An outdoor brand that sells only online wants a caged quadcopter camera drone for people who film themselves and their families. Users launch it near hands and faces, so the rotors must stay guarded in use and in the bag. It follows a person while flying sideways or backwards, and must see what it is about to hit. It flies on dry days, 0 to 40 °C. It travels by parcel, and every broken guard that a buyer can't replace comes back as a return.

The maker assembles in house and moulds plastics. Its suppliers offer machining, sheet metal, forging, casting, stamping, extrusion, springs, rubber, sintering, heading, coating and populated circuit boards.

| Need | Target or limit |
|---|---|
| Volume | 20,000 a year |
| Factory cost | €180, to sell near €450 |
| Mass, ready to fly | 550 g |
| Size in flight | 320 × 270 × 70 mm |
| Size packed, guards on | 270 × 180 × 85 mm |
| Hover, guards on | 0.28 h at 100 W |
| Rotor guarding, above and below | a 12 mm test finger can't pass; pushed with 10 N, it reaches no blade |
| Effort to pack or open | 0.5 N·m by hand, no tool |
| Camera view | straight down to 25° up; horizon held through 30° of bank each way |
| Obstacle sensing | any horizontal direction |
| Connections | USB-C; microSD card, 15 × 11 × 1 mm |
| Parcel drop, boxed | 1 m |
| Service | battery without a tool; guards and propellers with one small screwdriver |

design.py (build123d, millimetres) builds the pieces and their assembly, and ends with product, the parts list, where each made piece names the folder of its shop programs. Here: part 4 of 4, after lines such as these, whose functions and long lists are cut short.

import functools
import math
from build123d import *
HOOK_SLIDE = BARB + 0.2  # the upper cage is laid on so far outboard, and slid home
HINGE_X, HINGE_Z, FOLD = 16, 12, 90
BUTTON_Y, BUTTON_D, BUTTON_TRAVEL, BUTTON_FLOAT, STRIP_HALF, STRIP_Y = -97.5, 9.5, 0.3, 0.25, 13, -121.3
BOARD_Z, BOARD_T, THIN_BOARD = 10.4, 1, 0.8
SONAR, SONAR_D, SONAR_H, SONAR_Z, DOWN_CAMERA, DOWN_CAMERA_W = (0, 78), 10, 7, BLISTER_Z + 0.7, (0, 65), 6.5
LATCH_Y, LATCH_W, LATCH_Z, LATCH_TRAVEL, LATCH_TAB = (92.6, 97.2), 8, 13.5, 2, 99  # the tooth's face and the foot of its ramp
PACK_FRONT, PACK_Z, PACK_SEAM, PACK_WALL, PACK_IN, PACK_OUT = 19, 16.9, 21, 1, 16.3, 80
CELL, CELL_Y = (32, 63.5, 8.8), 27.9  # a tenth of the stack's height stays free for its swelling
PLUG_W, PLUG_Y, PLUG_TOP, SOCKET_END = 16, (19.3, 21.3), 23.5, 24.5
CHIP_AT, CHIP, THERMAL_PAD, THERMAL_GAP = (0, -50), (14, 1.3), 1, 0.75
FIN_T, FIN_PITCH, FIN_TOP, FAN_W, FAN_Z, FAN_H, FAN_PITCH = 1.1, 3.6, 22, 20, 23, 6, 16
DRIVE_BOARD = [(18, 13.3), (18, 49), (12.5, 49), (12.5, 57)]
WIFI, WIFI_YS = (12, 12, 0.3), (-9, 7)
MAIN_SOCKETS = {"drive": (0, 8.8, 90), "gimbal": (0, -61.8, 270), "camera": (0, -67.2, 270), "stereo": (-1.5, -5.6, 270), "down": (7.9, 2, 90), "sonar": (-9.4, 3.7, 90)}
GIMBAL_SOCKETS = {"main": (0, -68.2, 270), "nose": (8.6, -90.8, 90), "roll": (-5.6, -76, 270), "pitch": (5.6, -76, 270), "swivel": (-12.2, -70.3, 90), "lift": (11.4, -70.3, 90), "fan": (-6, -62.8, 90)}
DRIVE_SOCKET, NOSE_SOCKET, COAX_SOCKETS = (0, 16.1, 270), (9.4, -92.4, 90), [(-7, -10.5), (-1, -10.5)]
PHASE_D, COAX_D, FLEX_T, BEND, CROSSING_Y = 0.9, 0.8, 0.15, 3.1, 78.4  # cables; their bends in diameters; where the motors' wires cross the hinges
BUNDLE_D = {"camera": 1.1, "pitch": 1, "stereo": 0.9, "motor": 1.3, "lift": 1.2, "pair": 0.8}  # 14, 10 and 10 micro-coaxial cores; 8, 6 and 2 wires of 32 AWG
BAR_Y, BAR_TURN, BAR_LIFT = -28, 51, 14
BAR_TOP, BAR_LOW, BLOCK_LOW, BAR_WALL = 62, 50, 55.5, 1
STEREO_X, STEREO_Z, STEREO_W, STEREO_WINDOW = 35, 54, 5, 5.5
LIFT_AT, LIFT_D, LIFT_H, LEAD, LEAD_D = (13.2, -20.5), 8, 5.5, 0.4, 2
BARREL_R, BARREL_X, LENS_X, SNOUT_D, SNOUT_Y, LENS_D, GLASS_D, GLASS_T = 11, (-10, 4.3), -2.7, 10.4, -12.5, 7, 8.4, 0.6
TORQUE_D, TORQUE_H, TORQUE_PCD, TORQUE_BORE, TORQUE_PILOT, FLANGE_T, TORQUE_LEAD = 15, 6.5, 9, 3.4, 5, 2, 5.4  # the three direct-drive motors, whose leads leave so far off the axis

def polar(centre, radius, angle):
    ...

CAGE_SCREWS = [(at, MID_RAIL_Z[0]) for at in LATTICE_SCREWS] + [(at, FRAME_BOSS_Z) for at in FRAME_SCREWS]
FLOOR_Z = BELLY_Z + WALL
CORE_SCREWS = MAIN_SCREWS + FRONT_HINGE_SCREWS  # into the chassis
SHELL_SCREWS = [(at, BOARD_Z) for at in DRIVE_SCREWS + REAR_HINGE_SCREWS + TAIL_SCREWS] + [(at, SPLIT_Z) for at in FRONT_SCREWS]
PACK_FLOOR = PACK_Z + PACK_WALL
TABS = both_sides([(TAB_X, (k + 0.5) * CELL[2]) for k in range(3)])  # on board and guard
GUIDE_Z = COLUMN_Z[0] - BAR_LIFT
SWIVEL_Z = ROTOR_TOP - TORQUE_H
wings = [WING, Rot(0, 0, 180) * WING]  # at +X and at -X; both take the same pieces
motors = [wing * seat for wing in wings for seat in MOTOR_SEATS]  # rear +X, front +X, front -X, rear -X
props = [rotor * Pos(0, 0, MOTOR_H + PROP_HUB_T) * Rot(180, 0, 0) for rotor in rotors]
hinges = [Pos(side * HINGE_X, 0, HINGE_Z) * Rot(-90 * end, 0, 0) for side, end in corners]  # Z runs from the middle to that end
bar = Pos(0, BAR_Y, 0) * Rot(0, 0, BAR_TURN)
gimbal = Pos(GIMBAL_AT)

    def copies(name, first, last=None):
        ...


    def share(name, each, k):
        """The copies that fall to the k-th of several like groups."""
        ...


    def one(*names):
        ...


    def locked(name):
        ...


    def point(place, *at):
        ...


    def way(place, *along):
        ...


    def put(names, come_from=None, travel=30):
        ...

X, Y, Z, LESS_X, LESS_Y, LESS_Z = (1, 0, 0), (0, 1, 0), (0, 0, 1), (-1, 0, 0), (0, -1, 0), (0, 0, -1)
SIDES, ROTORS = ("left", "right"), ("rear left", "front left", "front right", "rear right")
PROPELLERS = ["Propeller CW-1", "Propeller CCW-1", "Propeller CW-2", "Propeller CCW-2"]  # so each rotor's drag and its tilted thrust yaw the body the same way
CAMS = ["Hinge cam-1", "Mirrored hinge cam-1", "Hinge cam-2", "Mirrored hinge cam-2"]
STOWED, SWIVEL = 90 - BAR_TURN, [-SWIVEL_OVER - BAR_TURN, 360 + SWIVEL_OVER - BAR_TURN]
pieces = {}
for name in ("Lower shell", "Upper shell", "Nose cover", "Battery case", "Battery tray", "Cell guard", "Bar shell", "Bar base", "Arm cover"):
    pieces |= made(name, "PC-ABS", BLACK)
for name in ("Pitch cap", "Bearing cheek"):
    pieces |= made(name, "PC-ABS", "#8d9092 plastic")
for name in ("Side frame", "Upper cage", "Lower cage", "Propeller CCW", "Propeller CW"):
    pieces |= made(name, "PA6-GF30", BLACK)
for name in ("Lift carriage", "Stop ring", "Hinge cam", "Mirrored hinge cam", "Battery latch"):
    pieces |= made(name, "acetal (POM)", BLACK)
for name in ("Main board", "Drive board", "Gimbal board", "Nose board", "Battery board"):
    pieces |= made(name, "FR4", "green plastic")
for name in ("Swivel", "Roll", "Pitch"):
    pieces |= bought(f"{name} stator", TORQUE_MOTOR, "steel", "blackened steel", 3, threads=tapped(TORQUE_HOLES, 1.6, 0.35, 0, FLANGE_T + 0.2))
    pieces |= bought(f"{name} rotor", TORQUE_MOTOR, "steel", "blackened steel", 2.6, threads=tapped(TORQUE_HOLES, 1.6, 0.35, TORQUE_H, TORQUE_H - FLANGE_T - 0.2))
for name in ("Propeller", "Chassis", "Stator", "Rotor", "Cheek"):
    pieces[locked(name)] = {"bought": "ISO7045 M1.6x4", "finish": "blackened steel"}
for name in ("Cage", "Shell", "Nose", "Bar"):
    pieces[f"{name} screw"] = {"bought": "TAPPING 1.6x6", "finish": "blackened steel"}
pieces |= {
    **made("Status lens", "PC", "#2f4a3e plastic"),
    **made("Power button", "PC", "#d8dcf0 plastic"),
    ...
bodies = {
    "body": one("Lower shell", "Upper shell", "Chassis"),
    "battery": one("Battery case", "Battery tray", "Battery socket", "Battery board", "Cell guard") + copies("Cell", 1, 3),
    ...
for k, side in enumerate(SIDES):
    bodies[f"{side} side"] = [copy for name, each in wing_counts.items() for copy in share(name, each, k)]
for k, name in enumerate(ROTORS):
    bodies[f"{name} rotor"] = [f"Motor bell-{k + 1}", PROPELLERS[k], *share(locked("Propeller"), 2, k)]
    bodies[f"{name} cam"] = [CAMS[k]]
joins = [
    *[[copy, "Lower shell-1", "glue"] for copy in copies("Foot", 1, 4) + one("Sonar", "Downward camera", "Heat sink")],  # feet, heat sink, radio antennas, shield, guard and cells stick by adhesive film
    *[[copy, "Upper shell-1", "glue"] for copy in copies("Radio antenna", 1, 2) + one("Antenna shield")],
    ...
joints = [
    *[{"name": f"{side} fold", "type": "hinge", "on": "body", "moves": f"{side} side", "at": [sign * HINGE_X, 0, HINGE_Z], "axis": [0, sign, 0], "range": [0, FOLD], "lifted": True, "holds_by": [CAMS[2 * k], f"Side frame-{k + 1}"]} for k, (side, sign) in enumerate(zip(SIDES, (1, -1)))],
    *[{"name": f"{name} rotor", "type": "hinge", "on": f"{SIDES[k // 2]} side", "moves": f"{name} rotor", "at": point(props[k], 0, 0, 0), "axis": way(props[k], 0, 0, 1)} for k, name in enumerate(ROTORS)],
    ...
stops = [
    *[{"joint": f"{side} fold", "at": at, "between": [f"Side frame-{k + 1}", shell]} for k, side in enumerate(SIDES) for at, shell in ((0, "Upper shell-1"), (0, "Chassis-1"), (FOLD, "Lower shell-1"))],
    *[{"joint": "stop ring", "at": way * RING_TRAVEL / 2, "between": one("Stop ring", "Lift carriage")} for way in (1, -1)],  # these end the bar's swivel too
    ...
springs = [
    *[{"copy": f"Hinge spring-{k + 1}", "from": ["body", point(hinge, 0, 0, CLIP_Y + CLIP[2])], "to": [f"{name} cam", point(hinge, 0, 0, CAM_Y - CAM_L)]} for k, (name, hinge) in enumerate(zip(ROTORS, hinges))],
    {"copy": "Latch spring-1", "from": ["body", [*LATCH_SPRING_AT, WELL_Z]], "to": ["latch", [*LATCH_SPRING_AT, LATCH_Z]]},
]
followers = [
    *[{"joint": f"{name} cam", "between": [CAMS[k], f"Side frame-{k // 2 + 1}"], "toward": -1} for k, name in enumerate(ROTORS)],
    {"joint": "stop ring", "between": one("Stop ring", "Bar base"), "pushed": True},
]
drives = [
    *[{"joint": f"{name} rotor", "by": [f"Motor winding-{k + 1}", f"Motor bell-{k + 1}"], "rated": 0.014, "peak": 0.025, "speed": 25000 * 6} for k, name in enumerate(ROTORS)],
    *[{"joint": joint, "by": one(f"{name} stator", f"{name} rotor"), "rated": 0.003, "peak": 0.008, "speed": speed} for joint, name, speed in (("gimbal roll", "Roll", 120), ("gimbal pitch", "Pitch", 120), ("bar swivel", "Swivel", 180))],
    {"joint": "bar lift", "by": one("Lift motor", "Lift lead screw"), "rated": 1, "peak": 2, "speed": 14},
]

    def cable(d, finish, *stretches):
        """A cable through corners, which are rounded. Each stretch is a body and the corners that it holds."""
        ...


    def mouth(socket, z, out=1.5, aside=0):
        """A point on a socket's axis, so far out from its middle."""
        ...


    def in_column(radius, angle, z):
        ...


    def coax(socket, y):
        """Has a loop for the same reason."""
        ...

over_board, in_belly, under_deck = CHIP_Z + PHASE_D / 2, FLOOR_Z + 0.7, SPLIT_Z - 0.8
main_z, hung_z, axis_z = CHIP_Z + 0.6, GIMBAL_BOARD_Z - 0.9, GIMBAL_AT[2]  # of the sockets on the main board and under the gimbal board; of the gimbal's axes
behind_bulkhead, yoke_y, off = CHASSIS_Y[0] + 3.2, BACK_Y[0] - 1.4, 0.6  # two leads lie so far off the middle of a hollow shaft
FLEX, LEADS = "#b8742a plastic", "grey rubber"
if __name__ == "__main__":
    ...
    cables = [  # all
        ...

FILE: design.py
        cable(  # this lead and the next two wind up inside the carriage, and so take up its stroke and the bar's turn
            BUNDLE_D["motor"], LEADS,
            ("body", mouth(GIMBAL_SOCKETS["swivel"], hung_z), mouth(GIMBAL_SOCKETS["swivel"], hung_z, 30.5), mouth(GIMBAL_SOCKETS["swivel"], GUIDE_Z + 0.4, 30.5), in_column(3.5, 215, GUIDE_Z + 0.4), in_column(7, 115, GUIDE_Z + 5)),
            ("carriage", in_column(7, 20, SWIVEL_Z - 11.5), in_column(TORQUE_LEAD, -90, SWIVEL_Z - 6.5), in_column(TORQUE_LEAD, -90, SWIVEL_Z)),
        ),
        *[
            cable(
                BUNDLE_D["stereo"], LEADS,
                ("body", mouth(MAIN_SOCKETS["stereo"], main_z, aside=off * side), mouth(MAIN_SOCKETS["stereo"], under_deck, 5, off * side), (2 + off * side, BAR_Y + 10, under_deck), in_column(4 + off * side, 0, under_deck), in_column(3.6 + off * side, -90, GUIDE_Z + 4)),
                ("carriage", in_column(3.6 + off * side, 180, SWIVEL_Z - 11)),
                ("bar", *(point(bar, side * x, y, z) for x, y, z in ((-off, side * off, SWIVEL_Z - 5), (-off, side * off, BAR_TOP - 1.8), (8, side * off, BAR_TOP - 1.8), (22, -2.4, BAR_TOP - 1.8), (27, -2.5, STEREO_Z), (STEREO_X - STEREO_W / 2, -1, STEREO_Z)))),
            )
            for side in (1, -1)
        ],
        cable(BUNDLE_D["lift"], LEADS, ("body", mouth(GIMBAL_SOCKETS["lift"], hung_z), mouth(GIMBAL_SOCKETS["lift"], hung_z, 18), (15.9, BAR_Y - 14, hung_z - 3), (15.9, BAR_Y - 7, GUIDE_Z - 0.2), (*polar(LIFT_AT, LIFT_D / 2 + 0.9, -56), GUIDE_Z - 0.3))),
        cable(BUNDLE_D["pair"], LEADS, ("body", mouth(GIMBAL_SOCKETS["fan"], hung_z), mouth(GIMBAL_SOCKETS["fan"], hung_z, 7), (0.7 - FAN_W / 2, CHIP_AT[1], FAN_Z + FAN_H + 0.2))),
        cable(FLEX_T, FLEX, ("body", (*DOWN_CAMERA, FLOOR_Z + 3.6), (0, DRIVE_BOARD[-1][1], under_deck), (0, 38, under_deck), (10.5, 27, under_deck), (10.5, 15, under_deck), mouth(MAIN_SOCKETS["down"], under_deck, 9), mouth(MAIN_SOCKETS["down"], main_z, 3.5), mouth(MAIN_SOCKETS["down"], main_z))),
        cable(
            BUNDLE_D["pair"], LEADS,
            ("body", (-SONAR_D / 4, SONAR[1], SONAR_Z + SONAR_H + 0.6), (-SONAR_D / 4, SONAR[1] - 7, SONAR_Z + SONAR_H + 0.6), (-SONAR_D / 4, DOWN_CAMERA[1], under_deck), (-SONAR_D / 4, 36, under_deck), *(mouth(MAIN_SOCKETS["sonar"], z, out) for z, out in ((under_deck, 23), (under_deck, 9), (main_z + 0.3, 4.5), (main_z + 0.3, 1.5)))),
        ),
        *[coax(socket, y) for socket, y in zip(COAX_SOCKETS, (WIFI_YS[0] + 4.5, WIFI_YS[1] - 4.5))],

        *[cable(FLEX_T, "nickel", ("battery", (x, CELL_Y, PACK_FLOOR + z), (x, SOCKET_END + THIN_BOARD, PACK_FLOOR + z))) for x, z in TABS],  # the cells' tabs
    ]

    def wing_steps(k):
        """One side frame with its motors and hinge sets."""
        under = way(wings[k], 0, 0, -1)
        steps = [put([f"Side frame-{k + 1}"])]
        for n in (2 * k, 2 * k + 1):
            inward = way(hinges[n], 0, 0, -1)
            steps += [
                put([f"Motor base-{n + 1}", f"Motor winding-{n + 1}", f"Motor bell-{n + 1}", *share("Motor bearing", 2, n)], under),
                put(share(locked("Motor"), 3, n), way(wings[k], 0, 0, 1), 10),
                put([f"Arm cover-{n + 1}"], under, 10),
                put([f"Hinge pin-{n + 1}"], way(hinges[n], 0, 0, 1), 26),
                *[put([copy], inward, 26) for copy in (CAMS[n], f"Hinge spring-{n + 1}")],
                put([f"Hinge clip-{n + 1}"], LESS_Z, 6),
            ]
        return steps

    def cage_steps(k):
        """The propellers and both cages of one side."""
        under = way(wings[k], 0, 0, -1)
        return [
            put(PROPELLERS[2 * k : 2 * k + 2], under),
            put(share(locked("Propeller"), 4, k), under, 10),
            {"put": [f"Upper cage-{k + 1}"], "path": [way(wings[k], HOOK_SLIDE, 0, 0), way(wings[k], 0, 0, 30)]},
            put([f"Lower cage-{k + 1}"], under),
            put(share("Cage screw", len(CAGE_SCREWS), k), under),
        ]

    # The leads are fitted between these steps. The gimbal's and the bar's are threaded as those are built, and plugged through the chassis's windows before the gimbal board
    # and the upper shell go on; the stereo leads' other plugs wait over the swivel for their cameras. The motors' wires are laid in the belly before the boards cover them.
    order = [
        {"group": "sensor", "steps": [put(one("Main camera")), put(copies("Sensor pad", 1, 2), Y)]},
        {"group": "camera", "steps": [
            put(one("Camera barrel")),
            put(one("Pitch stator", "Pitch rotor"), X),
            put(share(locked("Rotor"), 2, 2), LESS_X),
            {"put": ["@sensor"], "path": [[0, 4, 0], [-25, 0, 0]]},
            put(one("Camera lid"), LESS_X),
            put(one("Lens glass"), LESS_Y),
            put(one("Pitch bearing outer", "Pitch bearing inner"), LESS_X),
        ]},
        {"group": "gimbal", "steps": [
            put(one("Gimbal yoke")),
            put(one("Roll stator", "Roll rotor"), Y),
            put(share(locked("Rotor"), 2, 1), LESS_Y),
            put(["Lead sleeve-2"], LESS_Y),
            put(one("Yoke sleeve"), X),
            put(["@camera"], LESS_X, 40),
            put(share(locked("Stator"), 2, 2), X),
            put(one("Pitch cap"), X),
            put(one("Bearing cheek"), LESS_X),
            put(copies(locked("Cheek"), 1, 2), LESS_X),
            put(one("Gimbal mount"), Y),
            put(share(locked("Stator"), 2, 1), Y),
            put(copies("Gimbal damper", 1, 4), Y),
        ]},
        {"group": "lift", "steps": [
            put(one("Lift carriage")),
            put(one("Lift magnet"), LESS_Z, 8),
            put(one("Swivel stator", "Swivel rotor"), Z),
            put(share(locked("Stator"), 2, 0), LESS_Z),
            put(one("Stop ring"), Z),
        ]},
        {"group": "core", "steps": [
            put(one("Chassis")),
            put(copies("Guide pin", 1, 2), Z),
            put(one("Lift motor", "Lift lead screw"), Z),
            put(copies(locked("Chassis"), 5, 6), Z),
            put(["@lift"], Z, 45),
            put(one("Lift nut"), Z),
            put(one("Fan frame", "Fan impeller"), Z, 45),
            put(copies(locked("Chassis"), 1, 2), Z),
            put(["@gimbal"], LESS_Y),
        ]},
        {"group": "cooler", "steps": [put(one("Heat sink")), put(copies("Stage pad", 1, 4), Z)]},
        {"group": "computer", "steps": [put(one("Main board")), put(one("Processor"), Z), put(one("Thermal pad"), Z)]},
        {"group": "power stage", "steps": [put(one("Drive board")), put(one("Battery plug"), Z)]},
        {"group": "nose circuit", "steps": [put(one("Nose board")), put(one("Power switch", "Switch stem"), Z), put(one("Satellite antenna"), Z)]},
        {"group": "nose", "steps": [put(one("Nose cover")), put(one("Status lens"), LESS_Y), put(one("Power button"), LESS_Z)]},
        {"group": "top", "steps": [
            put(one("Upper shell")),
            put(copies("Radio antenna", 1, 2), LESS_Z),
            put(one("Antenna shield"), Z),
            put(["@nose circuit"], Z),
            put(["@nose"], Z),
            put(copies("Nose screw", 1, 2), LESS_Z),
        ]},
        {"group": "bar cover", "steps": [put(one("Bar shell")), put(copies("Stereo window", 1, 2), way(bar, 0, 1, 0))]},
        {"group": "stereo pair", "steps": [put(one("Bar spine")), put(copies("Stereo camera", 1, 2), way(bar, 0, 1, 0)), put(one("Lead sleeve"), Z)]},
        {"group": "pack circuit", "steps": [put(one("Battery board")), put(one("Battery socket"), LESS_Y)]},
        {"group": "cell stack", "steps": [put(["Cell-1"]), *[put([copy], Z) for copy in copies("Cell", 2, 3)], put(one("Cell guard"), LESS_Y), put(["@pack circuit"], LESS_Y)]},
        {"group": "pack", "steps": [put(one("Battery tray")), put(["@cell stack"], Z, 40), put(one("Battery case"), Z, 40)]},
        *[{"group": f"{side} frame", "steps": wing_steps(k)} for k, side in enumerate(SIDES)],
        put(one("Lower shell")),
        put(copies("Foot", 1, 4), LESS_Z),
        put(one("Sonar", "Downward camera", "Latch spring"), Z),
        put(one("Battery latch"), Z),
        *[put([f"@{group}"], Z) for group in ("cooler", "left frame", "right frame", "computer", "power stage")],
        put(["@core"], Z),
        put(copies(locked("Belly"), 1, len(CORE_SCREWS)), LESS_Z),
        put(one("Gimbal board"), Z),
        put(copies(locked("Chassis"), 3, 4), Z),
        put(["@top"], Z, 60),
        put(copies("Shell screw", 1, len(SHELL_SCREWS)), LESS_Z),
        put(one("Bar base"), Z),
        put(["@stereo pair"], Z),
        put(share(locked("Rotor"), 2, 0), Z),
        put(["@bar cover"], Z),
        put(copies("Bar screw", 1, 2), way(bar, 0, 1, 0)),
        *cage_steps(0),
        *cage_steps(1),
        {**put(["@pack"], Y, PACK_OUT + 10), "aside": {"Battery latch-1": [0, 0, -LATCH_TRAVEL]}},
    ]

    def spin(turns):
        return {f"{name} rotor": (-1, 1)[k % 2] * 360 * turns for k, name in enumerate(ROTORS)}

    show = [
        {"move": {"power button": BUTTON_TRAVEL}, "seconds": 0.2},
        {"move": {"power button": 0}, "light": True, "seconds": 0.2},
        {"move": {**spin(4), "bar swivel": 180, "gimbal pitch": -80, "gimbal roll": 20}, "seconds": 1.4, "steady": True},
        {"move": {**spin(8), "bar swivel": -BAR_TURN, "gimbal pitch": 20, "gimbal roll": -20}, "seconds": 1.4, "steady": True},
        {"move": {**spin(10), "bar swivel": STOWED, "gimbal pitch": 0, "gimbal roll": 0}, "seconds": 0.8},
        {"move": {"bar lift": -BAR_LIFT}, "seconds": 1},
        {"move": {"left fold": FOLD, "right fold": FOLD}, "seconds": 1.2},
    ]

    loads = [
        *[{"joint": f"{side} fold", "newton_metres": 0.5} for side in SIDES],
        *[{"on": f"Motor base-{k + 1}", "newtons": 2.5, "way": way(props[k], 0, 0, 1), "at": point(motors[k], 0, 0, 0)} for k in range(2)],  # full thrust, on one of the two like sides
    ]

    product = {
        "name": "Caged folding camera quadcopter drone",
        "yearly": 20000,
        "pieces": pieces,
        "bodies": bodies,
        "joins": joins,
        "joints": joints,
        "stops": stops,
        "couples": [{"follows": "lead screw", "drive": "bar lift", "ratio": -360 / LEAD, "between": one("Lift lead screw", "Lift nut"), "unit": True}],
        "followers": followers,
        "springs": springs,
        "drives": drives,
        "tools": [{"on": "Lens glass-1", "at": point(gimbal, LENS_X, SNOUT_Y + 0.2, 0), "payload_kg": 0}],
        "balances": True,
        "cables": cables,
        "order": order,
        "show": show,
        "spec": {"grams": 494, "size": [282, 242, BAR_TOP], "volts": 11.55, "watts": 100, "run_hours": 0.28, "loads": loads},
    }
